Subject: Contest robot for our student project

Hello,

Our student project in artificial intelligence needs one wheeled robot with a lifting arm for this summer's contest. It will be the only one built. It has to find light hoops on a smooth, level, painted board indoors, pick them up and carry them to a goal.

A hoop weighs up to 50 g. The robot lifts it by its near bar, which is 8 mm thick, has 120 mm of free length and lies 5 mm clear of the board. The bar must rise to at least 130 mm within 2 seconds. The robot should turn on the spot and cross the 2 m board in 12 seconds.

With its arm parked, it must start inside a box 400 mm long, 210 mm wide and 230 mm high, loose wires included. Please stay under 1.2 kg. It must take 30 N pressed straight down anywhere between its wheels, because students push plugs and parts home while it stands on the table.

It starts by itself when a lamp lights. It must follow lines on the floor, notice walls on both sides and things ahead, and feel a wall behind. We want to read short messages on it, and one red button must cut all drives. A round lasts 10 minutes, and we need to change batteries within 2 minutes without tools.

Next term's group will want to alter the chassis with simple hand tools. We have about 500 euros for material and bought parts; our own workshop's hours are not charged.

Regards,
The project tutors

---

**What a 50 g hoop asks of the robot**

The load is light, but it lies low and sits well ahead of the wheels. Something thin must go under a bar with 5 mm of air beneath it, then raise it past 130 mm. For driving I allow a 1 kg robot, 5% rolling resistance (0.5 N) and 0.2 m/s reached in half a second (0.4 N), so about 0.9 N of pull. The roughest load is the 30 N hand. It may land almost wholly on one wheel, so each wheel and its axle must carry about 35 N.

**A frame that next term's group can change**

A frame of cut sheet would be light, but each new layout would need new sheets. I use moulded ABS beams and plates from a construction kit with an 8 mm grid. They cost little, need no tooling and come apart by hand, which suits one robot and 500 euros. Only what cannot be bought is made, mainly the pieces that join motors, servo, bearings, packs and boards to the grid.

Two gearboxes form the sides, 96 mm over their outer walls. The batteries lie in the tunnel between them. Two driven wheels at the rear and one caster in front let it turn on the spot; four fixed wheels would scrub sideways.

**Getting under the bar and keeping it**

A vertical slide would need nearly 130 mm of guided travel and a winch. A moving parallelogram would keep the prongs at one angle, but the play of all its pins would add up at the tips. I choose two rigid side frames that tilt together about one axle, 63.2 mm above the floor. Each has two links, a prong and a diagonal stay, held by six friction pins.

The prongs stand 88 mm apart. Under each is a tongue 20 mm wide, so the pair measures 108 mm and enters the 120 mm bar with 6 mm to spare on each side. The tongue is 2 mm thick and its point turns up 7 mm at 75 degrees. With the arm 55.5 degrees down, the prongs point 75 degrees down and the lips lie flat, 0.5 mm above the board. Driving forward slips them under the bar. Tilted back 6.5 degrees, the lips slope steeply upwards and keep it. The point that carries the bar rises from about 3 to 150 mm.

**One servo for two frames**

The lips swing on a radius of 150 mm, and the bar lies at 144 mm. The hoop asks 0.05 × 9.81 × 0.144 = 0.07 N m and the frames about 0.04 N m more, so 0.11 N m at worst. A standard 0.4 N m hobby servo, used steadily at a third of that, gives 0.13 N m. At 60 degrees/s the 62 degree swing takes about 1 second.

A servo has one output end, while two frames need driving. It therefore turns a cross axle through two 24-tooth gears at 1:1. At a stall the teeth push with 0.4 / 0.012 / cos 20° = 35 N. One milled cradle holds the servo and both axle bearings, so that force never reaches the studs.

The lift axle is 5.94 mm steel. In acetal, with a shear modulus near 1 GPa, 0.09 N m over the 54 mm to the left frame would twist it by 0.04 rad and drop that lip by 6 mm. In steel the drop is under 0.1 mm. Studs alone would lift under the arm's moment, so the feet are cemented to shoes pressed on the axle.

**Forty-five to one at the wheels**

Each wheel has a small 6 V brushed motor that gives 1 mN m steadily at 4,500 rpm. With two stages, 15:1, the pair would pull 2 × 0.001 × 15 / 0.0216 = 1.4 N before losses, which leaves little over the 0.9 N needed. Three stages, 8 to 40 and twice 8 to 24, give 45:1. At a rated 0.02 N m a wheel the pull is 2 × 0.02 / 0.0216 = 1.9 N. That needs 45% of the motor's torque to arrive; I expect about 69% with greased gears. At 90 rpm the 43.2 mm tyres run at 0.2 m/s.

An idler in the last stage sets the train forward, clear of the wheel axle. The plain gears and fast axles are kit parts. A six-hole disc and a light barrier count 36 edges per wheel turn, one every 3.8 mm.

The wheel axle is ground steel, 4.8 mm. The tyre's middle overhangs its bearing by 24 mm, so 35 N gives 35 × 24.15 / 10.9 = 78 MPa. That would make acetal yield, but drawn free-cutting steel holds to about 400 MPa.

**How the made pieces are made**

- **ABS adapters:** milled, since a single robot pays for no mould and their seats must be true. Those that sit on studs grip only a few of them, in square sockets with 1.6 mm corner radii, and clear the others, so a hand can press them home.
- **Tongues and battery drawer:** printed in ABS. The tongues lie flat, so their layers run along them.
- **Axles and caster stem:** free-cutting steel, turned and blackened.
- **Special gears, rims, discs and caster wheel:** turned acetal, with the gears hobbed.

**Power, senses and wiring**

Six AA nickel cells feed motors and servo through a 2 A fuse. Four AA cells feed the logic, so a stalled motor cannot reset the processor. The red latching button turns off the transistor that supplies all three drives.

Three reflex sensors face the floor and two face the walls. An infrared pair looks ahead, two lever switches feel behind, and a shaded phototransistor waits for the lamp. A 16 x 2 display stands above the controller board.

No lead runs out on the arm, because the servo stays in the chassis. Sensor, motor, servo and pack plugs are of different kinds, so none fits another kind's socket.

**Building it and getting back in**

The floor is laid first. The gearboxes are built aside and pressed on it, each followed by its motor housing. Rails, locking beams and wheels follow, then the complete lift unit, the caster with the nose, and the tail. Motors go in through the battery tunnel with their pinions on, and come out the same way. Boards, arm frames and the loaded drawer come last. To change packs, one pulls two plugs, tips off a stop beam and draws the drawer out by its tabs.

**Check against the brief**

- **Hoop of 50 g:** met on torque, 0.11 against 0.12 N m steadily and 0.36 N m at a stall, both after gear losses. Pick-up is to be tested: the bar's top passes under the prongs' overhanging tip plates with only about 1 mm to spare, and until the arm has risen about 14 degrees the lips slope forwards, so that only friction and driving on keep the bar there. If it catches or slips, the tip plates must move back a stud or the lips hook further.
- **Lift of 130 mm in 2 s:** met, 150 mm in about 1 s.
- **2 m in 12 s:** about 10 s by calculation; gear losses are to be tested.
- **Turning on the spot:** met by the layout.
- **Start box:** met, about 347 × 185 × 202 mm with the arm tilted back. Loose lead loops take up some 45 mm of that length and 15 mm of the width.
- **Mass under 1.2 kg:** met by estimate, 950 g.
- **30 N from above:** met by calculation for the wheel axles; the caster stem's short grip in its fork is the weak spot. With 12 mm of trail, a hand there puts about 0.4 N m into 5 mm of ABS; that pressure must be worked out before release, and the whole robot is to be tested.
- **Starting, sensing and messages:** provided; ranges and legibility are to be tested.
- **Red button:** met by the planned circuit, in which it cuts all three drives; the boards' chips, its transistor among them, aren't in the model yet and must be placed. The servo holds only while powered, so a raised arm may then sink. That stays open: unless it sinks gently, the lift axle needs a brake or spring.
- **10 minute round:** met. Even 2 A throughout takes 0.33 Ah of the motor pack's 0.8 Ah, and 0.5 A takes 0.08 Ah of the logic pack's 2.5 Ah.
- **Battery change in 2 minutes:** no tools needed; the time is to be tested.
- **Altering the chassis:** met for beams, plates and pins. The caster block and the drawer's front stop are cemented and stay put, as do the arm's feet, and several sensors are glued to their beams.
- **500 euros:** not costed; the parts list must be priced before ordering. Kit elements, a hobby servo, brushed motors and the absence of moulds serve it.

Nothing is sealed, which I accept for indoor use. The gears run open, though, and the lift pair can nip a finger with 35 N: it still needs a cover.

design.py (build123d, millimetres) builds the pieces and their assembly, and ends with product, the parts list, where each made piece names the folder of its shop programs. Its other words: bodies: what moves as one, the first standing still; joins: how the copies of a body hold; joints: a tree, each at 0 in the pose drawn; stops: copies that meet at the end of a range; couples: gears, screws, belts and cables; rolls: how it runs on the floor; cables: drawn only; order: each copy with the way it comes from, and how far; show: about six seconds of the product at work; along: threaded on before the wire is fixed; yearly: how many are made in a year; spec: the ratings, loads, sizes and flows of such a product; drives: what moves each axis; tools: tool points with their payload. Part 1 of 3:

FILE: design.py
"""A beam-built contest robot with two geared rear wheels, a caster and a two-pronged lifting arm.

Beams, plates, pins, cross axles and their gears are stock elements of a construction kit; the pieces that carry
motors, servo, wheels, caster, packs and boards are made to its grid.
x points forward, y to the robot's left, z up. The arm's rear foot pins stand at x = 0.
"""

import math

from build123d import *


# ---- The building system: the sizes of LEGO Technic
PITCH = 8
PLATE = 3.2  # one level; a beam is three
BEAM = 3 * PLATE
PLAY = 0.2  # between neighbours
WIDTH = PITCH - PLAY
TIGHT = 0.04  # of studs, key holes and friction pins
SHELL_WALL, SHELL_ROOF, HOLE_TUBE_D, TUBE_D = 1.5, 1, 7, 6.5  # the stock elements are hollow, and their walls spring over the studs
SOCKET, SOCKET_R, SOCKET_DEEP = 4.8, 1.6, 2  # a made piece grips a few studs in square sockets, so that a hand presses it home
RELIEF_D = 5.2  # and clears the others
STUD_D, STUD_H, STUD_BORE = SOCKET + TIGHT, 1.7, 3.2
HOLE_D, HOLE_Z = 4.9, 5.8
RECESS_D, RECESS_DEEP = 6.2, 0.8
LEAD_IN, WIDE_LEAD_IN, SINK_ANGLE = 0.3, 0.6, 120  # key holes are countersunk down to their flanks
AXLE_D, RIB = 4.8, 1.8
KEY_PILOT = 2.4  # drilled before the cross is milled and broached
PIN_L, PIN_BORE, PIN_SLIT, PIN_SLIT_DEEP = 15.8, 3.2, 1.2, 5
COLLAR_D, COLLAR_L = 6, 1.6
BARB_D, BARB_L, BARB_LAND, PIN_NOSE_D = 5.5, 0.7, 0.2, 4.5
BUSH_D, FACE = 7.2, 3.8  # bushes and gears are half a pitch wide

# ---- Gears
MODULE, PRESSURE_ANGLE, BACKLASH = 1, 20, 0.12
SHIFT = 0.3  # gives the pinions a rim round their axle
PINION, GEAR, LARGE_GEAR = 8, 24, 40  # teeth
PINION_TIP_D = 10.3
GEAR_HOLES = [(5.7, 4, 45)]  # radius, count, first angle
LARGE_GEAR_HOLES = [(8, 4, 0), (14.5, 12, 15)]
LARGE_GEAR_GAP = 1.2  # to the second axle and its gear, three times their end float
MOTOR_PINION_L, MOTOR_PINION_BORE = 7.6, 1.95  # the motor's knurl bites into it; the shaft is drawn plain
GEAR_HUB_D, GEAR_HUB_L = 9, 4  # the wheel gear fills its bay and so locates the axle
CROSS_PIN_D, CROSS_PIN_L, CROSS_PIN_WALL, CROSS_PIN_SLOT = 1.5, 8, 0.3, 0.2  # ISO 8752
SERVO_GEAR_L, SPLINE_PILOT, SPLINE_DEEP, SPLINE_PLAY = 9, 5.3, 3.4, 0.04
DISC_D, DISC_T, DISC_HOLES = 24, 1.8, [(8, 6, 0)]
DISC_HUB_END_D = 6  # the hub tapers to it, so that the idler's teeth pass at any end float

# ---- Wheels
TYRE_D, TYRE_W, TYRE_SHOULDER, TYRE_WALL, TREADS = 43.2, 26, 6, 2.5, 18
TYRE_STRETCH = 0.2  # drawn nearly as fitted; off the rim its bore is 17.3, 4% under
RIM_D, RIM_SEAT_D, RIM_L, RIM_FLANGE = 21, 18, 28.4, 1.5
RIM_HUB_D, RIM_HUB_L, RIM_KEY_L, DISH_D, DISH_DEEP = 8, 1.9, 12, 15, 1.5
WHEEL_AXLE_L, WHEEL_FLATS, WHEEL_FLATS_L = 45, 3.4, 13  # round where it runs in the beams; the rim stops on the flats' shoulders
CASTER_D, CASTER_CORD, CASTER_RIM_D, TRAIL = 22, 3, 19, 12
CASTER_PIN_D, CASTER_PIN_L, CASTER_BORE, CASTER_HUB_D, CASTER_HUB_L = 2, 16, 2.05, 5, 0.5  # ISO 2338
FORK_W, FORK_GAP, FORK_BACK, FORK_EDGE, FORK_R, FORK_PIN_HOLE = 15.8, 8.2, 5.3, 5, 2, 1.95
BEARING_BORE, BEARING_D, BEARING_W, INNER_RING_D, FLANGE_D, FLANGE_T = 4, 9, 4, 5.6, 10.3, 1  # F684
BEARING_SEAT_D, FLANGE_RECESS_D = 8.95, 11
STEM_COLLAR, STEM_SHANK_L, STEM_END = 0.6, 5, 1.4  # only the collar bears on the inner ring, so the fork never rubs the block
STEM_CLIP_D, STEM_CLIP_T, STEM_GROOVE_D, STEM_GROOVE_W = 7, 0.6, 3.2, 0.65  # DIN 6799

# ---- Chassis
AXLE_Z = TYRE_D / 2
GROUND_LEVEL = AXLE_Z - HOLE_Z  # underside of the lowest gearbox beams: level 0
UPPER_LEVEL, RAIL_LEVEL, DECK_LEVEL, FOOT_LEVEL, PIVOT_LEVEL = 5, 10, 13, 16, 20
OUTER_Y, INNER_Y = 44, 28  # middles of the gearbox walls
TAIL_X, WALL_X, RAIL_X, FOOT_X = -124, -88, -8, 24  # middles of the rear beam, gearbox walls, side rails and arm feet
FLOOR_BEAM_X = (-28, -20, -12)
CROSS_BEAM_X = (28, 52)
LOCK_X, LEG_X = (-112, -16), (32, 48)
LOCK_Z = (AXLE_Z, AXLE_Z + 2 * PITCH)  # lower pins of the rear and front locking beams
WHEEL_AXIS = (-96, AXLE_Z)  # x, z
IDLER_AXIS = (WHEEL_AXIS[0] + GEAR * MODULE, AXLE_Z)
SECOND_AXIS = (IDLER_AXIS[0], AXLE_Z + 2 * PITCH)
FIRST_AXIS = (SECOND_AXIS[0] + 2 * PITCH, SECOND_AXIS[1])
MOTOR_DIP = 15  # degrees under the first axle, so that the motor clears the side rail
MOTOR_CENTRES = (LARGE_GEAR + PINION) * MODULE / 2
MOTOR_AXIS = (FIRST_AXIS[0] + MOTOR_CENTRES * math.cos(math.radians(MOTOR_DIP)), FIRST_AXIS[1] - MOTOR_CENTRES * math.sin(math.radians(MOTOR_DIP)))
HOUSING_X, HOUSING_Y, HOUSING_WALL, HOUSING_BORE = -28, 36, 1.5, 24.5
PINION_HOLE_D, MOTOR_TURN = 10.6, 90 - MOTOR_DIP  # a motor comes out with its pinion on, and both screws lie clear of the large gear
TIE_X = (-120, -56)  # long pins through both walls of a gearbox
CASTER_X = sum(CROSS_BEAM_X) / 2
SKIN_Y = OUTER_Y + PITCH + WIDTH / 2  # outer faces of the locking beams and legs

# ---- Arm: two braced frames, which tilt as one
PIVOT_Z = AXLE_Z + PIVOT_LEVEL * PLATE
PIVOT_SPAN = 6 * PITCH  # between the links, at the feet and on the prongs
REAR_LINK, FRONT_LINK = 14 * PITCH, 12 * PITCH  # pin to pin
STAY_LOW, STAY_TOP = 3 * PITCH, 9 * PITCH  # up the rear link, up the front link
RAISED = 68  # degrees of the front link above level, as a stay of ten pitches sets it
LIFT_AXIS = (50, 63.2)  # x, z; under the toes of the feet
LIFT, TILT_BACK = 55.5, 6.5  # degrees down, which lays the tongues' lips on the floor, and back
LIFT_BORE, LIFT_AXLE_D, LIFT_AXLE_L, LIFT_FLATS, LIFT_GEAR_W = 6, 5.94, 82, 4, 10
SHOE_Y, SHOE_W, SHOE_R, SHOE_BACK, SHOE_BOSS = 32.1, 7.4, 5.5, -18, -6  # inner face; the hub's width, half height, rear end, and rear end of its top
SEAT_X, SEAT_STUDS_X, SHOE_FILLET = (-34, -7.5), (20, 28, 36), 4.5  # the seat's ends from the lift axis; its studs on the grid
TONGUE_L, TONGUE_W, TONGUE_POINT, TONGUE_NOSE, TONGUE_T, TONGUE_R = 47, 20, 13, 5, 2, 1.5
TONGUE_FROM = 102  # along the prong from its rear pin
LIP_H, LIP_ANGLE, LIP_ROOT, LIP_EDGE = 7, 75, 2.4, 1  # the point is turned up, to slip under a load's bar or handle and keep it
PEG, PEG_H, PEGS_AT = 4.6, 2.5, (108, 116)  # cemented into the hollow of the prong
PAYLOAD_KG = 0.05

# ---- Bought units
MOTOR_D, MOTOR_L, MOTOR_CAP, MOTOR_TABS, MOTOR_TAB_X = 24.4, 18.4, 2.5, 2.5, 8  # size 310 can motor
MOTOR_BOSS_D, MOTOR_BOSS_H, MOTOR_SHAFT_D, MOTOR_SHAFT_L, MOTOR_SCREWS = 6, 1.2, 2, 8, 17
SERVO_L, SERVO_W, SERVO_EARS, SERVO_EAR_T, SERVO_UP, SERVO_DOWN = 40.4, 20, 54.5, 2.5, 10, 26.7  # standard hobby servo
SERVO_END, SERVO_HOLES, SERVO_HOLE_D, SERVO_COLLAR_D, SERVO_COLLAR_H = 10.1, (49.5, 10), 4.4, 13, 1.6
SPLINE_D, SPLINE_ROOT_D, SPLINE_H, SPLINE_TEETH = 5.9, 5.4, 3.8, 25
SERVO_RISE, SERVO_Y = 6, -7.4  # degrees above the lift axis, behind it; face that the ears lie on
SERVO_AXIS = (LIFT_AXIS[0] - GEAR * MODULE * math.cos(math.radians(SERVO_RISE)), LIFT_AXIS[1] + GEAR * MODULE * math.sin(math.radians(SERVO_RISE)))
SERVO_MID_X = SERVO_AXIS[0] + SERVO_END - SERVO_L / 2
CRADLE_X, CRADLE_T, POST_L, POST_T, POST_H, SERVO_PLAY = 20, 3.6, 9, 10, 27, 0.5
PILLAR_T, PILLAR_WALL, PILLAR_BACK = 6, 2.9, 2  # the lift axle's bearings; thinner behind, where a servo screw passes
CHEEK_X, CHEEK_END, CHEEK_H = (0, 16), 6, 10  # holes of the side rails that the cheeks are screwed through; cheek beyond them, height
NOTCH_X, NOTCH_R = 36, 6.5  # under the lift gear
CABLE_HOLE_D, CABLE_HOLE = 12, (-1, 25)  # x, y; the motors' plugs pass
CELL_D, PACK_L = 14.8, 51.5  # AA cells in their sleeve
PACK_X, PACK_CELLS, PACK_PLAY = (-94, -42), (3, 2), 0.4  # motor pack, logic pack: middles, cells side by side
DRAWER_W, DRAWER_NOSE_W, DRAWER_TIP_W, DRAWER_H, DRAWER_RAMP = 47.6, 33.6, 26, 12, 16
DRAWER_X, DRAWER_LEAD_IN, GRIP_T, GRIP_H = (-127, -9), 2, 2, 24  # its ends; the chamfer under its nose; the tabs that it is pulled by
SLEEVE_D, SLEEVE_BORE, SLEEVE_L = 8, 3, 10  # the blue sleeve beside the right wheel
CLIP_WINDOW, CLIP_W, CLIP_WALL, CLIP_MOUTH = (10, 4), 6, 0.8, 1.2  # keeps the floor sensors' leads off floor and gears
FLOOR_CLIP, SIDE_CLIP = (-48, -40), (-15, 36.6)  # x, y under the floor; x, z on the right locking beam
BARRIER_L, BARRIER_W, BARRIER_H, BARRIER_SLOT, BARRIER_DEEP = 11.9, 6.3, 10.8, 3.1, 7.7
BARRIER_PINS, BARRIER_PIN, BARRIER_PIN_L = (2.54, 7.6), 0.45, 1  # out of its base, cut short for the wires
BARRIER_SEAT, BARRIER_PLAY, CHANNEL_W, CHANNEL_DEEP = 0.5, 0.1, 3, 1.7  # in the plate: the seat, and a channel for each pair of pins
REFLEX_W, REFLEX_H, FLOOR_SENSOR_Y, FLOOR_SENSOR_Z = 7, 6, (-20, 0, 20), 4.2
FLOOR_SENSOR_X = FLOOR_BEAM_X[0] - (WIDTH + REFLEX_W) / 2
CARD_L, CARD_W, WALL_SENSOR_AT = 16, 9, (31, 41.6)
WALL_SENSOR, WALL_SENSOR_DROP, LENS_STEP = (5.8, 10.2, 7), 2.5, 5.5  # sees a white wall beyond the tyre, 20 to 40 away
EYE_L, EYE_FLANGE_D, EYE_FLANGE_T = 8.6, 5.8, 1
EYE_BACK, EYE_SLEEVE_D = 3.5, 6.1
BUMPER_L, BUMPER_H, BUMPER_T, BUMPER_TAG = 12.8, 6.5, 5.8, 3.5
BUMPER_HINGE, LEVER_L, LEVER_W, LEVER_LIFT, LEVER_STROKE = (-5.4, 3.55), 24, 3.2, 12.5, 11.5  # its tip stands beyond the rear beam's corner
LCD_L, LCD_W, LCD_HOLES, LCD_PIN_1 = 80, 36, (75, 31), (-32, 15.5)  # 1602 module
BEZEL_L, BEZEL_W, BEZEL_H, BEZEL_T, VIEW_L, VIEW_W = 71.3, 24.3, 7.6, 0.5, 64.5, 16
CLEAR_M2, CLEAR_M3 = 2.2, 3.2
SCREW_HEADS = {2: (4, 1.6), 3: (5.6, 2.4), 4: (8, 3.1)}  # ISO 7045: across, high
NUTS = {2: (4, 1.6), 3: (5.5, 2.4)}  # ISO 4032: across flats, high

# ---- Boards
BOARD_T, SPACER_L, STANDOFF_L = 1.6, 5, 18
BOSS_D, BOSS_H = 7, 5  # on the deck plates, tapped M3
BOARD_SIZE, BOARD_AT = (104, 120), (-66, 0)
BOARD_NOTCH = (10, -8, 12)  # depth, from y, to y; the packs' leads and plugs come up through it, inside the rear beam
DISPLAY_BOARD_SIZE, DISPLAY_BOARD_AT = (58, 98), (-43, 9)
DECK_X, DECK_HOLE_Y = (-96, -24), 32
BOARD_SCREWS = [(x, y) for x in DECK_X for y in (-DECK_HOLE_Y, DECK_HOLE_Y)]
STANDOFFS = [(x, y) for x in (-68, -18) for y in (-36, 54)]
LCD_AT = (-45, 12)
LCD_SCREWS = [(LCD_AT[0] + i * LCD_HOLES[1] / 2, LCD_AT[1] + j * LCD_HOLES[0] / 2) for i in (-1, 1) for j in (-1, 1)]
BOARD_Z = GROUND_LEVEL + (DECK_LEVEL + 1) * PLATE + BOSS_H
DISPLAY_BOARD_Z = BOARD_Z + BOARD_T + STANDOFF_L
LCD_Z = DISPLAY_BOARD_Z + 2 * BOARD_T + SPACER_L
CONTACT, CONTACT_D, STRIP_WAYS = 2.54, 0.8, 16
LCD_STRIP_AT = (LCD_AT[0] - LCD_PIN_1[1], LCD_AT[1] + LCD_PIN_1[0] + (STRIP_WAYS - 1) * CONTACT / 2)
STACK_AT, STACK_SOCKET_H = (-18, 4), 8.5
SOCKET_W, SOCKET_BASE, SOCKET_WALL, PLUG_H = 5.8, 3.2, 11.7, 12.8  # KK 254 header and housing
PORT_X, PORT_STEP, PORT_ROWS = -68, 9.5, (-45, -55)
PORT_NAMES = (("start light", "left bumper", "left counter", "nose", "left wall"), ("right bumper", "right counter", "right floor", "middle floor", "left floor", "right wall"))
SENSOR_PORTS = {name: (PORT_X + k * PORT_STEP, y) for y, names in zip(PORT_ROWS, PORT_NAMES) for k, name in enumerate(names)}
# Each circuit has a plug of its own, which fits no socket of another
SHROUDED = {  # ways, pitch, length, width, height, its middle beside the pins, top of the plug
    "Power": (2, 3.96, 9.8, 9.7, 9.7, -0.35, 16.5),  # JST VH
    "Logic": (2, 2, 5.9, 4.5, 6, -0.55, 8),  # JST PH
    "Motor": (2, 2.5, 7.4, 5.75, 7, -0.55, 9.8), "Servo": (3, 2.5, 9.9, 5.75, 7, -0.55, 9.8),  # JST XH
}
SHROUD_WALL, SHROUD_FLOOR = 0.6, 1.5
POWER_PIN_HOLE, POWER_PEG_HOLE, POWER_PEG = 1.7, 1.45, (-1.5, 3.4)  # in the board; the peg from the first pin
POWER_PORTS = {"motor pack": ("Power", (-110, 53.5)), "logic pack": ("Logic", (-98, 55)), "left motor": ("Motor", (-78, 54)), "right motor": ("Motor", (-78, 45)), "servo": ("Servo", (-19.8, -45))}
PORTS = {name: ("Sensor", at) for name, at in SENSOR_PORTS.items()} | POWER_PORTS
STOP_AT, STOP_W, STOP_H, STOP_STEM, STOP_TRAVEL, STOP_CAP_D, STOP_TOP = (-109, 20), 8.5, 8.2, 3.3, 2.5, 7.5, 14
STOP_PIN_STEPS, STOP_PIN_HOLE = (2.5, 5), 0.9  # two rows of three

# ---- Studded pieces: studs long, studs wide, levels high
SIZES = {
    "beam_2": (2, 1, 3), "beam_4": (4, 1, 3), "beam_6": (6, 1, 3), "beam_8": (8, 1, 3), "beam_10": (10, 1, 3),
    "beam_12": (12, 1, 3), "beam_14": (14, 1, 3), "beam_16": (16, 1, 3),
    "plate_1x6": (6, 1, 1), "plate_1x8": (8, 1, 1), "plate_1x10": (10, 1, 1), "plate_2x4": (4, 2, 1), "plate_2x8": (8, 2, 1), "plate_2x12": (12, 2, 1),
    "deck_plate": (12, 2, 1), "barrier_plate": (2, 2, 1), "left_housing": (5, 3, RAIL_LEVEL), "right_housing": (5, 3, RAIL_LEVEL),
    "caster_block": (4, 2, 3), "servo_cradle": (9, 10, 1),
}
SHORT_AXLE_L, FIRST_AXLE_L = 3 * PITCH - PLAY, 4 * PITCH - PLAY
GEARS = {  # teeth, shift, width
    "pinion": (PINION, SHIFT, FACE), "motor_pinion": (PINION, SHIFT, MOTOR_PINION_L), "gear_24": (GEAR, -SHIFT, FACE), "gear_40": (LARGE_GEAR, -SHIFT, FACE),
    "wheel_gear": (GEAR, SHIFT, FACE), "lift_gear": (GEAR, SHIFT, LIFT_GEAR_W), "servo_gear": (GEAR, -SHIFT, SERVO_GEAR_L),
}

ON_FLOOR = (Align.CENTER, Align.CENTER, Align.MIN)
HANGING = (Align.CENTER, Align.CENTER, Align.MAX)


def row(count, step=PITCH):
    """Evenly spaced places about zero."""
    return [(k - (count - 1) / 2) * step for k in range(count)]


def polar(radius, angle):
    return radius * math.cos(math.radians(angle)), radius * math.sin(math.radians(angle))


def level(plates):
    return GROUND_LEVEL + plates * PLATE


def outside(kind):
    """Length, width and height of a studded piece without its studs."""
    long, wide, high = SIZES[kind]
    return long * PITCH - PLAY, wide * PITCH - PLAY, high * PLATE


def grid(kind):
    long, wide, _ = SIZES[kind]
    return [(x, y) for x in row(long) for y in row(wide)]


def studs(kind):
    if kind in ("servo_cradle", "deck_plate"):
        return []
    return [(x, y) for x, y in grid(kind) if kind != "caster_block" or abs(x) > PITCH]  # the caster's bearing lies in the middle


def sockets(kind):
    """Where its underside grips a stud."""
    if kind in ("caster_block", "barrier_plate"):
        return []
    if kind.endswith("housing"):
        return [(x, y) for x in row(2, 4 * PITCH) for y in row(2, 2 * PITCH)] + [(x - HOUSING_X, 0) for x in FLOOR_BEAM_X[:2]]
    if kind == "deck_plate":
        return [(x, y) for x in row(2, 11 * PITCH) + row(2, 5 * PITCH) for y in row(2)]
    if kind == "servo_cradle":
        return [(x - CRADLE_X, y) for x in CROSS_BEAM_X for y in row(4)]
    return grid(kind)


def reliefs(kind):
    """Where a made piece's underside only clears a stud."""
    if kind == "deck_plate":
        return [(x, y) for x in row(4) for y in row(2)]
    if kind == "servo_cradle":
        on_beams = [(x - CRADLE_X, y) for x in CROSS_BEAM_X for y in row(10) if x < NOTCH_X or y > -3 * PITCH]
        return [at for at in on_beams if at not in sockets(kind)] + [(-4 * PITCH, y) for y in row(10) if abs(y) > 3 * PITCH]
    return [at for at in grid(kind) if at not in sockets(kind)] if kind.endswith("housing") else []


def beam_holes(kind):
    return row(SIZES[kind][0] - 1)


def key_outline():
    """The cross-shaped hole that grips an axle by its ribs."""
    side, tip = (RIB - TIGHT) / 2, HOLE_D / 2
    arm = [(side, -side), (tip - 0.15, -side), (tip, -0.3), (tip, 0.3), (tip - 0.15, side)]
    return [(x * c - y * s, x * s + y * c) for c, s in ((1, 0), (0, 1), (-1, 0), (0, -1)) for x, y in arm]


def spline_outline(play=0):
    """The standard servo's 25-tooth spline, with a tooth on +x."""
    return [polar(((SPLINE_D, SPLINE_ROOT_D)[k % 2] + play) / 2, k * 180 / SPLINE_TEETH) for k in range(2 * SPLINE_TEETH)]


def hole_circle(rings):
    return [polar(radius, first + k * 360 / count) for radius, count, first in rings for k in range(count)]


# ---- Stock beams and plates: the origin is the middle of the underside
def stud(hollow=False):
    with BuildPart() as peg:
        Cylinder(STUD_D / 2, STUD_H, align=ON_FLOOR)
        chamfer(peg.edges().sort_by(Axis.Z)[-1], LEAD_IN)
        if hollow:
            Hole(STUD_BORE / 2)
    return peg.part


def element(kind, hollow_studs=False):
    """A moulded shell. Each stud beneath it is gripped between the walls and the pins or tubes."""
    long, wide, high = outside(kind)
    count, rows, _ = SIZES[kind]
    peg = stud(hollow_studs)
    with BuildPart() as shell:
        Box(long, wide, high, align=ON_FLOOR)
        with BuildSketch():
            Rectangle(long - 2 * SHELL_WALL, wide - 2 * SHELL_WALL)
            with GridLocations(PITCH, 0, count - 1, 1):
                Circle((PITCH - SOCKET if rows == 1 else TUBE_D) / 2, mode=Mode.SUBTRACT)
                if rows > 1:
                    Circle(SOCKET / 2)
        extrude(amount=high - SHELL_ROOF, mode=Mode.SUBTRACT)
        with Locations((0, 0, high)), GridLocations(PITCH, PITCH, count, rows):
            add(peg)
    return shell.part


def beam(kind):
    """A shell with recessed cross holes, each in a tube from wall to wall."""
    holes = [(x, HOLE_Z) for x in beam_holes(kind)]
    blank = element(kind, hollow_studs=True)
    with BuildPart() as part:
        add(blank)
        with Locations(Plane.XZ), Locations(*holes):
            Cylinder(HOLE_TUBE_D / 2, WIDTH - SHELL_WALL)
        for d, start, deep in ((HOLE_D, -WIDTH / 2, WIDTH), (RECESS_D, -WIDTH / 2, RECESS_DEEP), (RECESS_D, WIDTH / 2, -RECESS_DEEP)):
            with BuildSketch(Plane.XZ.offset(start)):
                with Locations(*holes):
                    Circle(d / 2)
            extrude(amount=deep, mode=Mode.SUBTRACT)
    return part.part


def make_beam_2():
    return beam("beam_2")


def make_beam_4():
    return beam("beam_4")


def make_beam_6():
    return beam("beam_6")


def make_beam_8():
    return beam("beam_8")


def make_beam_10():
    return beam("beam_10")


def make_beam_12():
    return beam("beam_12")


def make_beam_14():
    return beam("beam_14")


def make_beam_16():
    return beam("beam_16")


def make_plate_1x6():
    return element("plate_1x6")


def make_plate_1x8():
    return element("plate_1x8")


def make_plate_1x10():
    return element("plate_1x10")


def make_plate_2x4():
    return element("plate_2x4")


def make_plate_2x8():
    return element("plate_2x8")


def make_plate_2x12():
    return element("plate_2x12")


# ---- Made pieces on the grid: the origin is the middle of the underside
def adapter(kind):
    """A solid block with its studs, sockets and reliefs."""
    long, wide, high = outside(kind)
    peg = stud()
    with BuildPart() as block:
        Box(long, wide, high, align=ON_FLOOR)
        if sockets(kind):
            with BuildSketch():
                with Locations(*sockets(kind)):
                    RectangleRounded(SOCKET, SOCKET, SOCKET_R)
                with Locations(*reliefs(kind)):
                    Circle(RELIEF_D / 2)
            extrude(amount=SOCKET_DEEP, mode=Mode.SUBTRACT)
        if studs(kind):
            with Locations(*[(x, y, high) for x, y in studs(kind)]):
                add(peg)
    return block.part


def make_deck_plate():
    blank = adapter("deck_plate")
    with BuildPart() as plate:
        add(blank)
        with Locations((0, 0, PLATE)), GridLocations(2 * DECK_HOLE_Y, 0, 2, 1):
            Cylinder(BOSS_D / 2, BOSS_H, align=ON_FLOOR)
            Hole(3 / 2)  # M3
    return plate.part


BARRIER_Y, BARRIER_PLATE_Y = INNER_Y + (PITCH + PLAY + DISC_T) / 2, INNER_Y + PITCH / 2  # middles of the counter disc and of the plate
CHANNELS_Y = [BARRIER_Y - BARRIER_PLATE_Y + y for y in row(2, BARRIER_L + BARRIER_PLAY - CHANNEL_W)]


def make_barrier_plate():
    """The sensor's base sits in the seat, between the outer walls of the channels that take its pins and wires."""
    blank = adapter("barrier_plate")
    with BuildPart() as plate:
        add(blank)
        with Locations(*[(0, y) for y in CHANNELS_Y]):
            Box(2 * PITCH, CHANNEL_W, CHANNEL_DEEP, align=ON_FLOOR, mode=Mode.SUBTRACT)
        with Locations((0, sum(CHANNELS_Y) / 2)):
            Box(BARRIER_W + BARRIER_PLAY, CHANNELS_Y[1] - CHANNELS_Y[0], BARRIER_SEAT, align=ON_FLOOR, mode=Mode.SUBTRACT)
    return plate.part


def make_caster_block():
    """A flanged bearing goes in from each side; the lower flange lies flush."""
    blank = adapter("caster_block")
    with BuildPart() as block:
        add(blank)
        Hole(BEARING_SEAT_D / 2)
        Cylinder(FLANGE_RECESS_D / 2, FLANGE_T, align=ON_FLOOR, mode=Mode.SUBTRACT)
        chamfer(block.edges().filter_by(GeomType.CIRCLE).filter_by(lambda edge: abs(2 * edge.radius - BEARING_SEAT_D) < 0.01), LEAD_IN)
    return block.part


HOUSING_MOTOR = (MOTOR_AXIS[0] - HOUSING_X, MOTOR_AXIS[1] - GROUND_LEVEL)  # x, z in the housing
HOUSING_PIN = (LOCK_X[1] - HOUSING_X, LOCK_Z[1] - GROUND_LEVEL)


def make_right_housing():
    """The motor goes in from the battery tunnel, is centred by its can, and is screwed to the thin outer wall."""
    wide = outside("right_housing")[1]
    blank = adapter("right_housing")
    with BuildPart() as housing:
        add(blank)
        with Locations(Plane.XZ.offset(wide / 2)):
            with Locations(HOUSING_MOTOR):
                Hole(PINION_HOLE_D / 2, wide)
                with PolarLocations(MOTOR_SCREWS / 2, 2, MOTOR_TURN):
                    Hole(CLEAR_M2 / 2, wide)
            with Locations(HOUSING_PIN):
                CounterBoreHole(HOLE_D / 2, RECESS_D / 2, RECESS_DEEP, wide)
        for at, d, left in ((HOUSING_MOTOR, HOUSING_BORE, HOUSING_WALL), (HOUSING_PIN, RECESS_D, WIDTH - RECESS_DEEP)):
            with BuildSketch(Plane.XZ.offset(-wide / 2)):
                with Locations(at):
                    Circle(d / 2)
            extrude(amount=wide - left, mode=Mode.SUBTRACT)
        chamfer(housing.faces().sort_by(Axis.Y)[-1].edges().filter_by(GeomType.CIRCLE).sort_by(SortBy.RADIUS)[-1], WIDE_LEAD_IN)
    return housing.part


def make_left_housing():
    return mirror(make_right_housing(), Plane.XZ)


# The cradle in its own frame; its upright parts as x, y, length, width, height
CRADLE_Z, RAIL_INSIDE = level(RAIL_LEVEL), OUTER_Y - WIDTH / 2
CRADLE_AXIS = (LIFT_AXIS[0] - CRADLE_X, LIFT_AXIS[1] - CRADLE_Z)  # x, z
LIFT_SHOULDERS = (LIFT_GEAR_W - SHOE_Y, SHOE_Y)  # y; the lift gear and the left shoe stop on them, and run beside the pillars
CRADLE_POSTS = [(SERVO_MID_X - CRADLE_X + x, SERVO_Y + POST_T / 2, POST_L, POST_T, POST_H) for x in row(2, SERVO_L + SERVO_PLAY + POST_L)]
CRADLE_PILLARS = [(CRADLE_AXIS[0] + (PILLAR_WALL - PILLAR_BACK) / 2, y - s * (PLAY + PILLAR_T / 2), PILLAR_BACK + LIFT_BORE + PILLAR_WALL, PILLAR_T, CRADLE_AXIS[1] + LIFT_BORE / 2 + PILLAR_WALL)
                  for s, y in zip((-1, 1), LIFT_SHOULDERS)]
CRADLE_CHEEKS = [(sum(CHEEK_X) / 2 - CRADLE_X, s * (RAIL_INSIDE - PITCH / 2), CHEEK_X[1] - CHEEK_X[0] + 2 * CHEEK_END, PITCH, CHEEK_H) for s in (-1, 1)]
CRADLE_NOTCH = (NOTCH_X - CRADLE_X, LIFT_SHOULDERS[0] + PLAY)  # its inner corner
CRADLE_OUTLINE = [(-outside("servo_cradle")[0] / 2, -RAIL_INSIDE), (CRADLE_NOTCH[0], -RAIL_INSIDE), CRADLE_NOTCH, (outside("servo_cradle")[0] / 2, CRADLE_NOTCH[1]),
                  (outside("servo_cradle")[0] / 2, RAIL_INSIDE), (-outside("servo_cradle")[0] / 2, RAIL_INSIDE)]
CRADLE_SCREWS = [(SERVO_MID_X - CRADLE_X + x, SERVO_AXIS[1] - CRADLE_Z + z) for x in row(2, SERVO_HOLES[0]) for z in row(2, SERVO_HOLES[1])]
CHEEK_SCREWS = [(x - CRADLE_X, HOLE_Z) for x in CHEEK_X]
CRADLE_CABLES = [(CABLE_HOLE[0] - CRADLE_X, y) for y in row(2, 2 * CABLE_HOLE[1])]


def make_servo_cradle():
    """Carries the servo and both bearings of the lift axle, so that the gears' forces stay within it."""
    with BuildPart() as cradle:
        with BuildSketch() as base:
            Polygon(*CRADLE_OUTLINE, align=None)
            fillet(base.vertices().sort_by_distance(CRADLE_NOTCH)[0], NOTCH_R)
            with Locations(*CRADLE_CABLES):
                Circle(CABLE_HOLE_D / 2, mode=Mode.SUBTRACT)
        extrude(amount=CRADLE_T)
        for x, y, long, wide, high in CRADLE_POSTS + CRADLE_PILLARS + CRADLE_CHEEKS:
            with Locations((x, y)):
                Box(long, wide, high, align=ON_FLOOR)
        with BuildSketch():
            with Locations(*sockets("servo_cradle")):
                RectangleRounded(SOCKET, SOCKET, SOCKET_R)
            with Locations(*reliefs("servo_cradle")):
                Circle(RELIEF_D / 2)
        extrude(amount=SOCKET_DEEP, mode=Mode.SUBTRACT)
        with Locations(Plane.XZ.offset(-SERVO_Y)), Locations(*CRADLE_SCREWS):
            Hole(4 / 2, POST_T)  # M4
        with Locations(Plane.XZ), Locations(*CHEEK_SCREWS):
            Hole(4 / 2)  # M4
        with Locations(Plane.XZ), Locations(CRADLE_AXIS):
            Hole(LIFT_BORE / 2)
        mouths = cradle.edges().filter_by(GeomType.CIRCLE).filter_by(lambda edge: abs(2 * edge.radius - LIFT_BORE) < 0.01).group_by(Axis.Y)
        chamfer(mouths[0] + mouths[-1], LEAD_IN)
    return cradle.part


def sink(d):
    """The tool that countersinks a hole to that diameter, in a face that looks up from z = 0."""
    with BuildPart() as cone:
        Cone(0, d / 2, d / 2 / math.tan(math.radians(SINK_ANGLE / 2)), align=HANGING)
    return cone.part


def flatted_hole(d, flats):
    """Grips a round axle with two flats, which face +y and -y."""
    with BuildSketch() as hole:
        Circle((d - TIGHT) / 2)
        Rectangle(d, flats - TIGHT, mode=Mode.INTERSECT)
    return hole.sketch


# The left shoe in its own frame: the origin is on the lift axis, in the inner face
LIFT_SINK_D = LIFT_BORE + 2 * LEAD_IN
SEAT_TOP, SEAT_OUT = level(FOOT_LEVEL) - LIFT_AXIS[1], OUTER_Y + WIDTH / 2 - SHOE_Y
SHOE_STUDS = [(x - LIFT_AXIS[0], OUTER_Y - SHOE_Y) for x in SEAT_STUDS_X]
SHOE_OUTLINE = [(SHOE_BACK, 0), (SHOE_R, 0), (SHOE_R, SHOE_W), (SEAT_X[1], SHOE_W), (SEAT_X[1], SEAT_OUT), (SEAT_X[0], SEAT_OUT), (SEAT_X[0], SHOE_W), (SHOE_BACK, SHOE_W)]


def make_left_shoe():
    """A hub on the lift axle's flats, with a seat that the foot beam is cemented on."""
    peg, hole, mouth = stud(), flatted_hole(LIFT_AXLE_D, LIFT_FLATS), sink(LIFT_SINK_D)
    with BuildPart() as shoe:
        with BuildSketch(Plane.XY.offset(-SHOE_R)) as plan:
            Polygon(*SHOE_OUTLINE, align=None)
            fillet([plan.vertices().sort_by_distance((x, SHOE_W))[0] for x in (SEAT_X[1], SHOE_BACK)], SHOE_FILLET)
        extrude(amount=SHOE_R + SEAT_TOP)
        with BuildSketch(Plane.XY.offset(SEAT_TOP - PLATE)):
            Rectangle(-2 * SEAT_X[0], 2 * SEAT_OUT)
            with Locations((SHOE_BACK, 0)):
                Rectangle(SHOE_R - SHOE_BACK, SHOE_W, align=Align.MIN, mode=Mode.SUBTRACT)
        extrude(amount=-2 * SHOE_R, mode=Mode.SUBTRACT)
        with Locations((SHOE_BOSS, 0, 0)):
            Box(SHOE_R - SHOE_BOSS, SHOE_W, SHOE_R, align=Align.MIN)
        with Locations(*[(x, y, SEAT_TOP) for x, y in SHOE_STUDS]):
            add(peg)
        extrude(Plane.XZ * hole, -SEAT_OUT, mode=Mode.SUBTRACT)
        with Locations(Plane.XZ):
            add(mouth, mode=Mode.SUBTRACT)
    return shoe.part


def make_right_shoe():
    return mirror(make_left_shoe(), Plane.XZ)


FORK_DROP = level(4) - STEM_COLLAR - CASTER_D / 2  # from the fork's top to its axle
FORK_OUTLINE = [(FORK_EDGE, 0), (-TRAIL - FORK_EDGE, 0), (-TRAIL - FORK_EDGE, -FORK_DROP - FORK_EDGE), (3 - TRAIL, -FORK_DROP - FORK_EDGE), (FORK_EDGE, -FORK_BACK)]


def make_caster_fork():
    with BuildPart() as fork:
        with BuildSketch(Plane.XZ) as cheek:
            Polygon(*FORK_OUTLINE, align=None)
            fillet(cheek.vertices(), FORK_R)
        extrude(amount=FORK_W / 2, both=True)
        with Locations(Plane.XZ.offset(FORK_W / 2)), Locations((-TRAIL, -FORK_DROP)):
            CounterSinkHole(FORK_PIN_HOLE / 2, FORK_PIN_HOLE / 2 + LEAD_IN, FORK_W, 90)
        with Locations((0, 0, -FORK_BACK)):
            Box(4 * TRAIL, FORK_GAP, 2 * FORK_DROP, align=HANGING, mode=Mode.SUBTRACT)
        CounterSinkHole(BEARING_BORE / 2, BEARING_BORE / 2 + LEAD_IN, FORK_BACK, 90)
    return fork.part


LIP_HEEL = TONGUE_L - LIP_H / math.tan(math.radians(LIP_ANGLE))
LIP_FOOT = LIP_HEEL + TONGUE_T / math.tan(math.radians(LIP_ANGLE)) - LIP_ROOT  # where a load lies against it


def make_tongue():
    """The origin is under the middle of the blunt end."""
    half = [(0, TONGUE_W / 2), (TONGUE_L - TONGUE_POINT, TONGUE_W / 2), (TONGUE_L, TONGUE_NOSE / 2)]
    with BuildPart() as tongue:
        with BuildSketch() as outline:
            Polygon(*[(x, -y) for x, y in half], *reversed(half), align=None)
            fillet(outline.vertices().filter_by_position(Axis.X, 0, TONGUE_L - TONGUE_POINT), TONGUE_R)
        extrude(amount=LIP_H)
        with BuildSketch(Plane.XZ):
            Polygon((0, 0), (LIP_HEEL, 0), (TONGUE_L, LIP_H), (TONGUE_L - LIP_EDGE, LIP_H), (LIP_FOOT, TONGUE_T), (0, TONGUE_T), align=None)
        extrude(amount=TONGUE_W, both=True, mode=Mode.INTERSECT)
        with Locations(*[(x - TONGUE_FROM, 0, TONGUE_T) for x in PEGS_AT]):
            Box(PEG, PEG, PEG_H, align=ON_FLOOR)
        chamfer(tongue.faces().filter_by(Axis.Z).filter_by_position(Axis.Z, TONGUE_T + PEG_H / 2, LIP_H - LIP_EDGE).edges(), LEAD_IN)
    return tongue.part


# The drawer's notches take the cage beam in front and the pack stop behind
DRAWER_Z, DRAWER_MID = level(0) + STUD_H, sum(PACK_X) / 2
DRAWER_NOTCHES = [(TAIL_X, 4), (FLOOR_BEAM_X[2], 2)]  # x, studs wide


def make_battery_drawer():
    """Slides on the floor's studs and takes both packs in and out together; its ramps centre it. The origin is under the packs' seam."""
    rear, front = (x - DRAWER_MID for x in DRAWER_X)
    pocket_l = PACK_X[1] - PACK_X[0]
    half = [(rear, DRAWER_W / 2), (PLATE, DRAWER_W / 2), (PLATE + DRAWER_RAMP, DRAWER_NOSE_W / 2), (pocket_l, DRAWER_NOSE_W / 2), (front, DRAWER_TIP_W / 2)]
    with BuildPart() as drawer:
        with BuildSketch():
            Polygon(*[(x, -y) for x, y in half], *reversed(half), align=None)
        extrude(amount=DRAWER_H)
        chamfer(drawer.edges().group_by(Axis.X)[-1].sort_by(Axis.Z)[0], DRAWER_LEAD_IN)
        with Locations((rear + GRIP_T / 2, 0)):
            Box(GRIP_T, DRAWER_W, GRIP_H, align=ON_FLOOR)
        for x, cells in zip(PACK_X, PACK_CELLS):
            with Locations((x - DRAWER_MID, 0, PLATE)):
                Box(pocket_l, cells * CELL_D + PACK_PLAY, DRAWER_H, align=ON_FLOOR, mode=Mode.SUBTRACT)
        for x, wide in DRAWER_NOTCHES:
            with Locations((x - DRAWER_MID, 0)):
                Box(PITCH + 2 * PLAY, wide * PITCH + 4 * PLAY, GRIP_H, align=ON_FLOOR, mode=Mode.SUBTRACT)
    return drawer.part


# ---- Pins, axles, bushes and gears: along z, about their middle
def turned(profile):
    """A solid of revolution from (radius, z) corners."""
    with BuildPart() as part:
        with BuildSketch(Plane.XZ):
            Polygon(*profile, align=None)
        revolve(axis=Axis.Z)
    return part.part


def pin(long):
    """A hollow pin with a collar one beam from its end; two lips at each end snap into the beams' recesses."""
    r = (HOLE_D + TIGHT) / 2
    end = [(COLLAR_D / 2, COLLAR_L / 2), (r, COLLAR_L / 2)]
    barb = [(r, -BARB_L), (BARB_D / 2, -BARB_L), (BARB_D / 2, BARB_LAND - BARB_L), (PIN_NOSE_D / 2, 0), (PIN_BORE / 2, 0)]
    upper, lower = (end + [(x, tip + z) for x, z in barb] for tip in (PIN_L / 2, long - PIN_L / 2))
    blank = turned(upper + [(x, -z) for x, z in reversed(lower)])
    with BuildPart() as part:
        add(blank)
        with Locations((0, 0, PIN_L / 2), (0, 0, PIN_L / 2 - long)):
            Box(2 * COLLAR_D, PIN_SLIT, 2 * PIN_SLIT_DEEP, mode=Mode.SUBTRACT)
    return part.part


def make_friction_pin():
    return pin(PIN_L)


def make_long_pin():
    return pin(PIN_L + PITCH)


def axle(long):
    with BuildPart() as part:
        Cylinder(AXLE_D / 2, long)
        with GridLocations(RIB + AXLE_D, RIB + AXLE_D, 2, 2):
            Box(AXLE_D, AXLE_D, long, mode=Mode.SUBTRACT)
        chamfer(part.faces().filter_by(Axis.Z).edges(), LEAD_IN)
    return part.part


def make_short_axle():
    return axle(SHORT_AXLE_L)


def make_first_axle():
    return axle(FIRST_AXLE_L)


def end_chamfer(d, flats):
    """Deep enough to lead the flats in as well."""
    return (d - flats) / 2 + PLAY


def flatted_axle(d, long, flats, lengths):
    """A round axle about its middle, with two flats at each end that has a length for them: at -z, at +z."""
    with BuildPart() as part:
        Cylinder(d / 2, long)
        for end, run in zip((-1, 1), lengths):
            chamfer(part.edges().filter_by(GeomType.CIRCLE).sort_by(Axis.Z)[-(end > 0)], end_chamfer(d, flats) if run else LEAD_IN)
            if run:
                with Locations((0, 0, end * (long - run) / 2)), GridLocations(0, flats + d, 1, 2):
                    Box(d, d, run, mode=Mode.SUBTRACT)
    return part.part


WHEEL_AXLE_Y = INNER_Y - WIDTH / 2 + WHEEL_AXLE_L / 2  # its middle
WHEEL_GEAR_Y, CROSS_PIN_Z = OUTER_Y - 0.75 * PITCH, (FACE + GEAR_HUB_L) / 2  # middle of the gear's teeth; from there to the pin
CROSS_HOLE_Z = WHEEL_GEAR_Y - CROSS_PIN_Z - WHEEL_AXLE_Y
LIFT_FLATS_L = [LIFT_AXLE_L / 2 - abs(y) for y in LIFT_SHOULDERS]


def make_wheel_axle():
    blank = flatted_axle(AXLE_D, WHEEL_AXLE_L, WHEEL_FLATS, (0, WHEEL_FLATS_L))
    with BuildPart() as part:
        add(blank)
        with Locations(Plane.XZ), Locations((0, CROSS_HOLE_Z)):
            Hole(CROSS_PIN_D / 2)
    return part.part


def make_lift_axle():
    return flatted_axle(LIFT_AXLE_D, LIFT_AXLE_L, LIFT_FLATS, LIFT_FLATS_L)


def make_cross_pin():
    with BuildPart() as part:
        Cylinder(CROSS_PIN_D / 2, CROSS_PIN_L)
        chamfer(part.edges().filter_by(GeomType.CIRCLE), CROSS_PIN_WALL / 2)
        Hole(CROSS_PIN_D / 2 - CROSS_PIN_WALL)
        with Locations((CROSS_PIN_D / 2, 0)):
            Box(CROSS_PIN_D, CROSS_PIN_SLOT, CROSS_PIN_L, mode=Mode.SUBTRACT)
    return part.part


KEY_SINK_D = HOLE_D + 2 * LEAD_IN


def keyed(blank, rings=(), mouths=(1, -1)):
    """The blank with a key hole along z, countersunk on those sides, and rings of pin holes."""
    mouth = sink(KEY_SINK_D)
    with BuildPart() as part:
        add(blank)
        with BuildSketch():
            Polygon(*key_outline(), align=None)
            if rings:
                with Locations(*hole_circle(rings)):
                    Circle(HOLE_D / 2)
        extrude(amount=FACE, both=True, mode=Mode.SUBTRACT)
        with Locations(*[Plane((0, 0, side * FACE / 2), z_dir=(0, 0, side)) for side in mouths]):
            add(mouth, mode=Mode.SUBTRACT)
    return part.part


def make_bush():
    with BuildPart() as blank:
        Cylinder(BUSH_D / 2, FACE)
        chamfer(blank.edges().filter_by(GeomType.CIRCLE), PLAY)
    return keyed(blank.part)


def make_counter_disc():
    web = DISC_T - FACE / 2
    return keyed(turned([(0, -FACE / 2), (DISC_D / 2, -FACE / 2), (DISC_D / 2, web), (BUSH_D / 2, web), (DISC_HUB_END_D / 2, FACE / 2), (0, FACE / 2)]), DISC_HOLES, [1])


def tip_diameter(kind):
    teeth, shift, _ = GEARS[kind]
    return PINION_TIP_D if teeth == PINION else MODULE * (teeth + 2 + 2 * shift)


def half_tooth(r, teeth, shift):
    """Half a tooth's angle at radius r: the involute, or the root curve that the hob leaves."""
    alpha, pitch_r = math.radians(PRESSURE_ANGLE), MODULE * teeth / 2
    root_r = pitch_r - MODULE * (1.25 - shift)
    flank = math.acos(min(pitch_r * math.cos(alpha) / r, 1))
    involute = (MODULE * (math.pi / 2 + 2 * shift * math.tan(alpha)) - BACKLASH) / (2 * pitch_r) + math.tan(alpha) - alpha - math.tan(flank) + flank
    corner, run = MODULE * (math.pi / 4 - 1.25 * math.tan(alpha)) + BACKLASH / 2, math.sqrt(max(r * r - root_r * root_r, 0))
    root = math.pi / teeth - corner / pitch_r - abs(math.atan(run / root_r) - run / pitch_r)
    return math.degrees(min(involute, root) if flank or teeth == PINION else root)


def toothed(kind):
    """A spur gear blank with a tooth on +x."""
    teeth, shift, wide = GEARS[kind]
    root_r, tip_r = MODULE * (teeth / 2 - 1.25 + shift), tip_diameter(kind) / 2
    radii = [root_r + (tip_r - root_r) * f for f in (0, 0.08, 0.25, 0.45, 0.65, 0.83, 1)]
    flank = [(r, half_tooth(r, teeth, shift)) for r in radii]
    with BuildPart() as gear:
        with BuildSketch():
            with BuildLine():
                for k in range(teeth):
                    mid, step = k * 360 / teeth, 360 / teeth
                    rising = [polar(r, mid - a) for r, a in flank]
                    falling = [polar(r, mid + a) for r, a in reversed(flank)]
                    Spline(*rising)
                    ThreePointArc(rising[-1], polar(tip_r, mid), falling[0])
                    Spline(*falling)
                    ThreePointArc(falling[-1], polar(root_r, mid + step / 2), polar(root_r, mid + step - flank[0][1]))
            make_face()
        extrude(amount=wide / 2, both=True)
    return gear.part


def make_pinion():
    return keyed(toothed("pinion"))


def make_gear_24():
    return keyed(toothed("gear_24"), GEAR_HOLES)


def make_gear_40():
    return keyed(toothed("gear_40"), LARGE_GEAR_HOLES)


MOTOR_PINION_SINK_D, WHEEL_GEAR_SINK_D, SPLINE_SINK_D = (bore + 2 * WIDE_LEAD_IN for bore in (MOTOR_PINION_BORE, AXLE_D, SPLINE_D))


def make_motor_pinion():
    blank, mouth = toothed("motor_pinion"), sink(MOTOR_PINION_SINK_D)
    with BuildPart() as pinion:
        add(blank)
        Hole(MOTOR_PINION_BORE / 2)
        with Locations((0, 0, MOTOR_PINION_L / 2)):
            add(mouth, mode=Mode.SUBTRACT)
    return pinion.part


def make_wheel_gear():
    blank, mouth = toothed("wheel_gear"), sink(WHEEL_GEAR_SINK_D)
    with BuildPart() as gear:
        add(blank)
        with Locations((0, 0, FACE / 2)):
            Cylinder(GEAR_HUB_D / 2, GEAR_HUB_L, align=ON_FLOOR)
        Hole(AXLE_D / 2)
        with Locations((0, 0, FACE / 2 + GEAR_HUB_L)):
            add(mouth, mode=Mode.SUBTRACT)
        with Locations(Plane.XZ), Locations((0, CROSS_PIN_Z)):
            Hole(CROSS_PIN_D / 2)
    return gear.part


def make_lift_gear():
    blank, hole, mouth = toothed("lift_gear"), flatted_hole(LIFT_AXLE_D, LIFT_FLATS), sink(LIFT_SINK_D)
    with BuildPart() as gear:
        add(blank)
        extrude(hole, LIFT_GEAR_W, both=True, mode=Mode.SUBTRACT)
        with Locations((0, 0, LIFT_GEAR_W / 2)):
            add(mouth, mode=Mode.SUBTRACT)
    return gear.part


def make_servo_gear():
    """Slides over the servo's 25-tooth, 5.9 mm spline; a screw clamps its web to the spline's end."""
    blank, mouth = toothed("servo_gear"), sink(SPLINE_SINK_D)
    with BuildPart() as gear:
        add(blank)
        Hole(CLEAR_M3 / 2)
        with BuildSketch(Plane.XY.offset(SERVO_GEAR_L / 2)):
            Polygon(*spline_outline(SPLINE_PLAY), align=None)
        extrude(amount=-SPLINE_DEEP, mode=Mode.SUBTRACT)
        with Locations((0, 0, SERVO_GEAR_L / 2)):
            add(mouth, mode=Mode.SUBTRACT)
    return gear.part


RIM_SEAT = (RIM_HUB_L + RIM_FLANGE, RIM_L - RIM_FLANGE)  # from, to
RIM_BORE, RIM_SINK_D = 5.5, AXLE_D + PLAY


def make_rim():
    """The origin is on the inner end of the hub."""
    hole, mouth = flatted_hole(AXLE_D, WHEEL_FLATS), sink(RIM_SINK_D)
    blank = turned([
        (0, 0), (RIM_HUB_D / 2, 0), (RIM_HUB_D / 2, RIM_HUB_L), (RIM_D / 2, RIM_HUB_L), (RIM_D / 2, RIM_SEAT[0]), (RIM_SEAT_D / 2, RIM_SEAT[0]),
        (RIM_SEAT_D / 2, RIM_SEAT[1]), (RIM_D / 2, RIM_SEAT[1]), (RIM_D / 2, RIM_L), (DISH_D / 2, RIM_L), (DISH_D / 2, RIM_L - DISH_DEEP),
        (RIM_BORE / 2, RIM_L - DISH_DEEP), (RIM_BORE / 2, RIM_KEY_L), (0, RIM_KEY_L)])
    with BuildPart() as rim:
        add(blank)
        extrude(hole, RIM_KEY_L, mode=Mode.SUBTRACT)
        with Locations(Rot(180, 0, 0)):
            add(mouth, mode=Mode.SUBTRACT)
    return rim.part


CASTER_GROOVE_D, CASTER_GROOVE_W, CASTER_SINK_D = CASTER_D - 2 * CASTER_CORD + PLAY, CASTER_CORD + PLAY, CASTER_BORE + 2 * LEAD_IN


def make_caster_wheel():
    """Turns on its pin; only the small hubs can touch the fork."""
    cheek = WIDTH / 2 - CASTER_HUB_L
    half = [(CASTER_GROOVE_D / 2, CASTER_GROOVE_W / 2), (CASTER_RIM_D / 2, CASTER_GROOVE_W / 2), (CASTER_RIM_D / 2, cheek), (CASTER_HUB_D / 2, cheek), (CASTER_HUB_D / 2, WIDTH / 2), (CASTER_BORE / 2, WIDTH / 2)]
    blank, mouth = turned(half + [(r, -z) for r, z in reversed(half)]), sink(CASTER_SINK_D)
    with BuildPart() as wheel:
        add(blank)
        with Locations((0, 0, WIDTH / 2)):
            add(mouth, mode=Mode.SUBTRACT)
    return wheel.part


STEM_GROOVE_Z = STEM_COLLAR + BEAM + FLANGE_T
STEM_TOP = STEM_GROOVE_Z + STEM_GROOVE_W + STEM_END


def make_caster_stem():
    """The origin is under the collar; the shank below it is pressed into the fork."""
    shank, journal = (BEARING_BORE + TIGHT) / 2, BEARING_BORE / 2
    return turned([
        (0, -STEM_SHANK_L), (shank - LEAD_IN, -STEM_SHANK_L), (shank, LEAD_IN - STEM_SHANK_L), (shank, 0), (INNER_RING_D / 2, 0), (INNER_RING_D / 2, STEM_COLLAR),
        (journal, STEM_COLLAR), (journal, STEM_GROOVE_Z), (STEM_GROOVE_D / 2, STEM_GROOVE_Z), (STEM_GROOVE_D / 2, STEM_GROOVE_Z + STEM_GROOVE_W),
        (journal, STEM_GROOVE_Z + STEM_GROOVE_W), (journal, STEM_TOP - LEAD_IN), (journal - LEAD_IN, STEM_TOP), (0, STEM_TOP)])


# ---- Boards: bare, underside on z = 0
BOARD_R = 2

def board_outline(size, notch=None):
    """Its corners about its middle, anticlockwise; the notch is in the rear edge."""
    x, y = size[0] / 2, size[1] / 2
    deep, start, end = notch or (0, 0, 0)
    return [(-x, -y), (x, -y), (x, y), (-x, y)] + [(-x, end), (deep - x, end), (deep - x, start), (-x, start)] * bool(notch)


def board(outline, at, holes):
    with BuildPart() as part:
        with BuildSketch() as plan:
            Polygon(*outline, align=None)
            fillet(plan.vertices(), BOARD_R)
            for d, places in holes:
                with Locations(*[(x - at[0], y - at[1]) for x, y in places]):
                    Circle(d / 2, mode=Mode.SUBTRACT)
        extrude(amount=BOARD_T)
    return part.part


STOP_PINS = [(STOP_AT[0] + x, STOP_AT[1] + y) for y in row(2, STOP_PIN_STEPS[1]) for x in row(3, STOP_PIN_STEPS[0])]


def make_controller_board():
    x, y = PORTS["motor pack"][1]
    pins = [(x + step, y) for step in row(*SHROUDED["Power"][:2])]
    holes = [(CLEAR_M3, BOARD_SCREWS + STANDOFFS), (STOP_PIN_HOLE, STOP_PINS), (POWER_PIN_HOLE, pins), (POWER_PEG_HOLE, [(pins[0][0] + POWER_PEG[0], y + POWER_PEG[1])])]
    return board(board_outline(BOARD_SIZE, BOARD_NOTCH), BOARD_AT, holes)


def make_display_board():
    return board(board_outline(DISPLAY_BOARD_SIZE), DISPLAY_BOARD_AT, [(CLEAR_M3, STANDOFFS), (CLEAR_M2, LCD_SCREWS)])


# ---- Bought parts
def make_tyre():
    """A hollow balloon tyre with staggered tread notches; the origin is its middle."""
    bead, depth = RIM_SEAT[1] - RIM_SEAT[0], (TYRE_D - RIM_D) / 2
    with BuildPart() as tyre:
        with BuildSketch(Plane.XZ) as section:
            with Locations((TYRE_D / 2 - depth / 2, 0)):
                Rectangle(depth, TYRE_W)
            fillet(section.vertices().group_by(Axis.X)[-1], TYRE_SHOULDER)
            with Locations((RIM_D / 2, 0)):
                Rectangle(RIM_D - RIM_SEAT_D + TYRE_STRETCH, bead)
            with Locations((RIM_D / 2, 0)):
                RectangleRounded(2 * (depth - TYRE_WALL), TYRE_W - 3 * TYRE_WALL, TYRE_SHOULDER - TYRE_WALL, mode=Mode.SUBTRACT)
        revolve(axis=Axis.Z)
        for side in (-1, 1):
            with Locations((0, 0, side * (TYRE_W / 4 + 1))), PolarLocations(TYRE_D / 2, TREADS, (side + 1) * 90 / TREADS):
                Box(2, 1.5, TYRE_W / 2, mode=Mode.SUBTRACT)
    return tyre.part


def make_caster_tyre():
    with BuildPart() as ring:
        Torus((CASTER_D - CASTER_CORD) / 2, CASTER_CORD / 2)
    return ring.part


def make_caster_axle():
    with BuildPart() as dowel:
        Cylinder(CASTER_PIN_D / 2, CASTER_PIN_L, align=ON_FLOOR)
        chamfer(dowel.edges().filter_by(GeomType.CIRCLE), PLAY)
    return dowel.part


def make_outer_ring():
    """With its shields; the flange lies on z = 0."""
    shield, lip = INNER_RING_D / 2 + 0.05, BEARING_D / 2 - 0.7
    return turned([(lip, 0), (FLANGE_D / 2, 0), (FLANGE_D / 2, FLANGE_T), (BEARING_D / 2, FLANGE_T), (BEARING_D / 2, BEARING_W), (lip, BEARING_W),
                   (lip, BEARING_W - LEAD_IN), (shield, BEARING_W - LEAD_IN), (shield, LEAD_IN), (lip, LEAD_IN)])


def make_inner_ring():
    with BuildPart() as ring:
        Cylinder(INNER_RING_D / 2, BEARING_W, align=ON_FLOOR)
        Hole(BEARING_BORE / 2)
        chamfer(ring.edges().filter_by(GeomType.CIRCLE).group_by(SortBy.RADIUS)[0], PLAY / 2)
    return ring.part


def make_stem_clip():
    with BuildPart() as clip:
        Cylinder(STEM_CLIP_D / 2, STEM_CLIP_T, align=ON_FLOOR)
        Hole(STEM_GROOVE_D / 2)
        Box(STEM_CLIP_D, 0.85 * STEM_GROOVE_D, STEM_CLIP_T, align=(Align.MIN, Align.CENTER, Align.MIN), mode=Mode.SUBTRACT)
    return clip.part


def make_motor():
    with BuildPart() as motor:
        Cylinder(MOTOR_D / 2, MOTOR_L - MOTOR_CAP, align=HANGING)
        fillet(motor.edges().sort_by(Axis.Z)[-1], 0.9)
        Cylinder(MOTOR_D / 2 - 0.5, MOTOR_L, align=HANGING)
        Cylinder(MOTOR_BOSS_D / 2, MOTOR_BOSS_H, align=ON_FLOOR)
        Cylinder(MOTOR_SHAFT_D / 2 + 0.02, 2 * MOTOR_BOSS_H + 2, mode=Mode.SUBTRACT)
        with Locations((0, 0, -MOTOR_L)):
            Cylinder(MOTOR_BOSS_D / 2, MOTOR_TABS / 2, align=HANGING)  # rear bearing
            with GridLocations(0, 2 * MOTOR_TAB_X, 1, 2):
                Box(2.4, 0.4, MOTOR_TABS, align=HANGING)  # terminals
        with GridLocations(MOTOR_SCREWS, 0, 2, 1):
            Cylinder(2 / 2, 6, mode=Mode.SUBTRACT)  # M2
    return motor.part


def make_motor_shaft():
    with BuildPart() as shaft:
        with Locations((0, 0, MOTOR_SHAFT_L)):
            Cylinder(MOTOR_SHAFT_D / 2, MOTOR_SHAFT_L + MOTOR_BOSS_H + 0.9, align=HANGING)
        chamfer(shaft.edges().group_by(Axis.Z)[-1], 0.2)
    return shaft.part


def make_servo():
    """The ears' underside lies on z = 0, the output on the z axis."""
    with BuildPart() as case:
        with BuildSketch(Plane.XY.offset(SERVO_UP)):
            with Locations((SERVO_END - SERVO_L / 2, 0)):
                RectangleRounded(SERVO_L, SERVO_W, 1)
        extrude(amount=-SERVO_UP - SERVO_DOWN)
        with BuildSketch():
            with Locations((SERVO_END - SERVO_L / 2, 0)):
                RectangleRounded(SERVO_EARS, SERVO_W, 1.6)
                with GridLocations(*SERVO_HOLES, 2, 2):
                    Circle(SERVO_HOLE_D / 2, mode=Mode.SUBTRACT)
        extrude(amount=SERVO_EAR_T)
        with BuildSketch(Plane.XY.offset(SERVO_UP)):
            Circle(SERVO_COLLAR_D / 2)
            with Locations((-8, 0)):
                Circle(5)  # cover of the gear train
        extrude(amount=SERVO_COLLAR_H)
        with Locations((0, 0, SERVO_UP + SERVO_COLLAR_H)):
            Hole(SPLINE_D / 2 + 0.05, 2)
        with Locations((SERVO_END, 0, 4 - SERVO_DOWN)):
            Box(3, 5, 3)  # lead grommet
    return case.part


SPLINE_TOP = SERVO_UP + SERVO_COLLAR_H + SPLINE_H


def make_servo_output():
    with BuildPart() as output:
        with BuildSketch(Plane.XY.offset(SPLINE_TOP)):
            Polygon(*spline_outline(), align=None)
        extrude(amount=-SPLINE_H)
        with Locations((0, 0, SPLINE_TOP - SPLINE_H)):
            Cylinder(SPLINE_D / 2, 2, align=HANGING)
        with Locations((0, 0, SPLINE_TOP)):
            Hole(3 / 2, SPLINE_H + 1.4)  # M3
    return output.part


def pack(wide):
    """Two layers of AA cells along x in a shrink sleeve; the underside lies on z = 0."""
    with BuildPart() as cells:
        with BuildSketch(Plane.YZ):
            with Locations((0, CELL_D)):
                Rectangle((wide - 1) * CELL_D + 8, 2 * CELL_D - 4)
                Rectangle(wide * CELL_D - 4, CELL_D + 8)
                with GridLocations(CELL_D, CELL_D, wide, 2):
                    Circle(CELL_D / 2)
        extrude(amount=PACK_L / 2, both=True)
    return cells.part


def make_motor_pack():
    return pack(PACK_CELLS[0])


def make_logic_pack():
    return pack(PACK_CELLS[1])


def make_lead_sleeve():
    with BuildPart() as sleeve:
        Cylinder(SLEEVE_D / 2, SLEEVE_L)
        fillet(sleeve.edges().filter_by(GeomType.CIRCLE), 1.5)
        Hole(SLEEVE_BORE / 2)
    return sleeve.part


def make_cable_clip():
    """Stuck on at z = 0; leads run through it along y, and slip in at one corner."""
    long, high = CLIP_WINDOW
    with BuildPart() as clip:
        Box(long + 2 * CLIP_WALL, CLIP_W, high + 2 * CLIP_WALL, align=ON_FLOOR)
        with Locations((0, 0, CLIP_WALL)):
            Box(long, CLIP_W, high, align=ON_FLOOR, mode=Mode.SUBTRACT)
        with Locations(((long - CLIP_MOUTH) / 2, 0, CLIP_WALL + high)):
            Box(CLIP_MOUTH, CLIP_W, CLIP_WALL, align=ON_FLOOR, mode=Mode.SUBTRACT)
    return clip.part
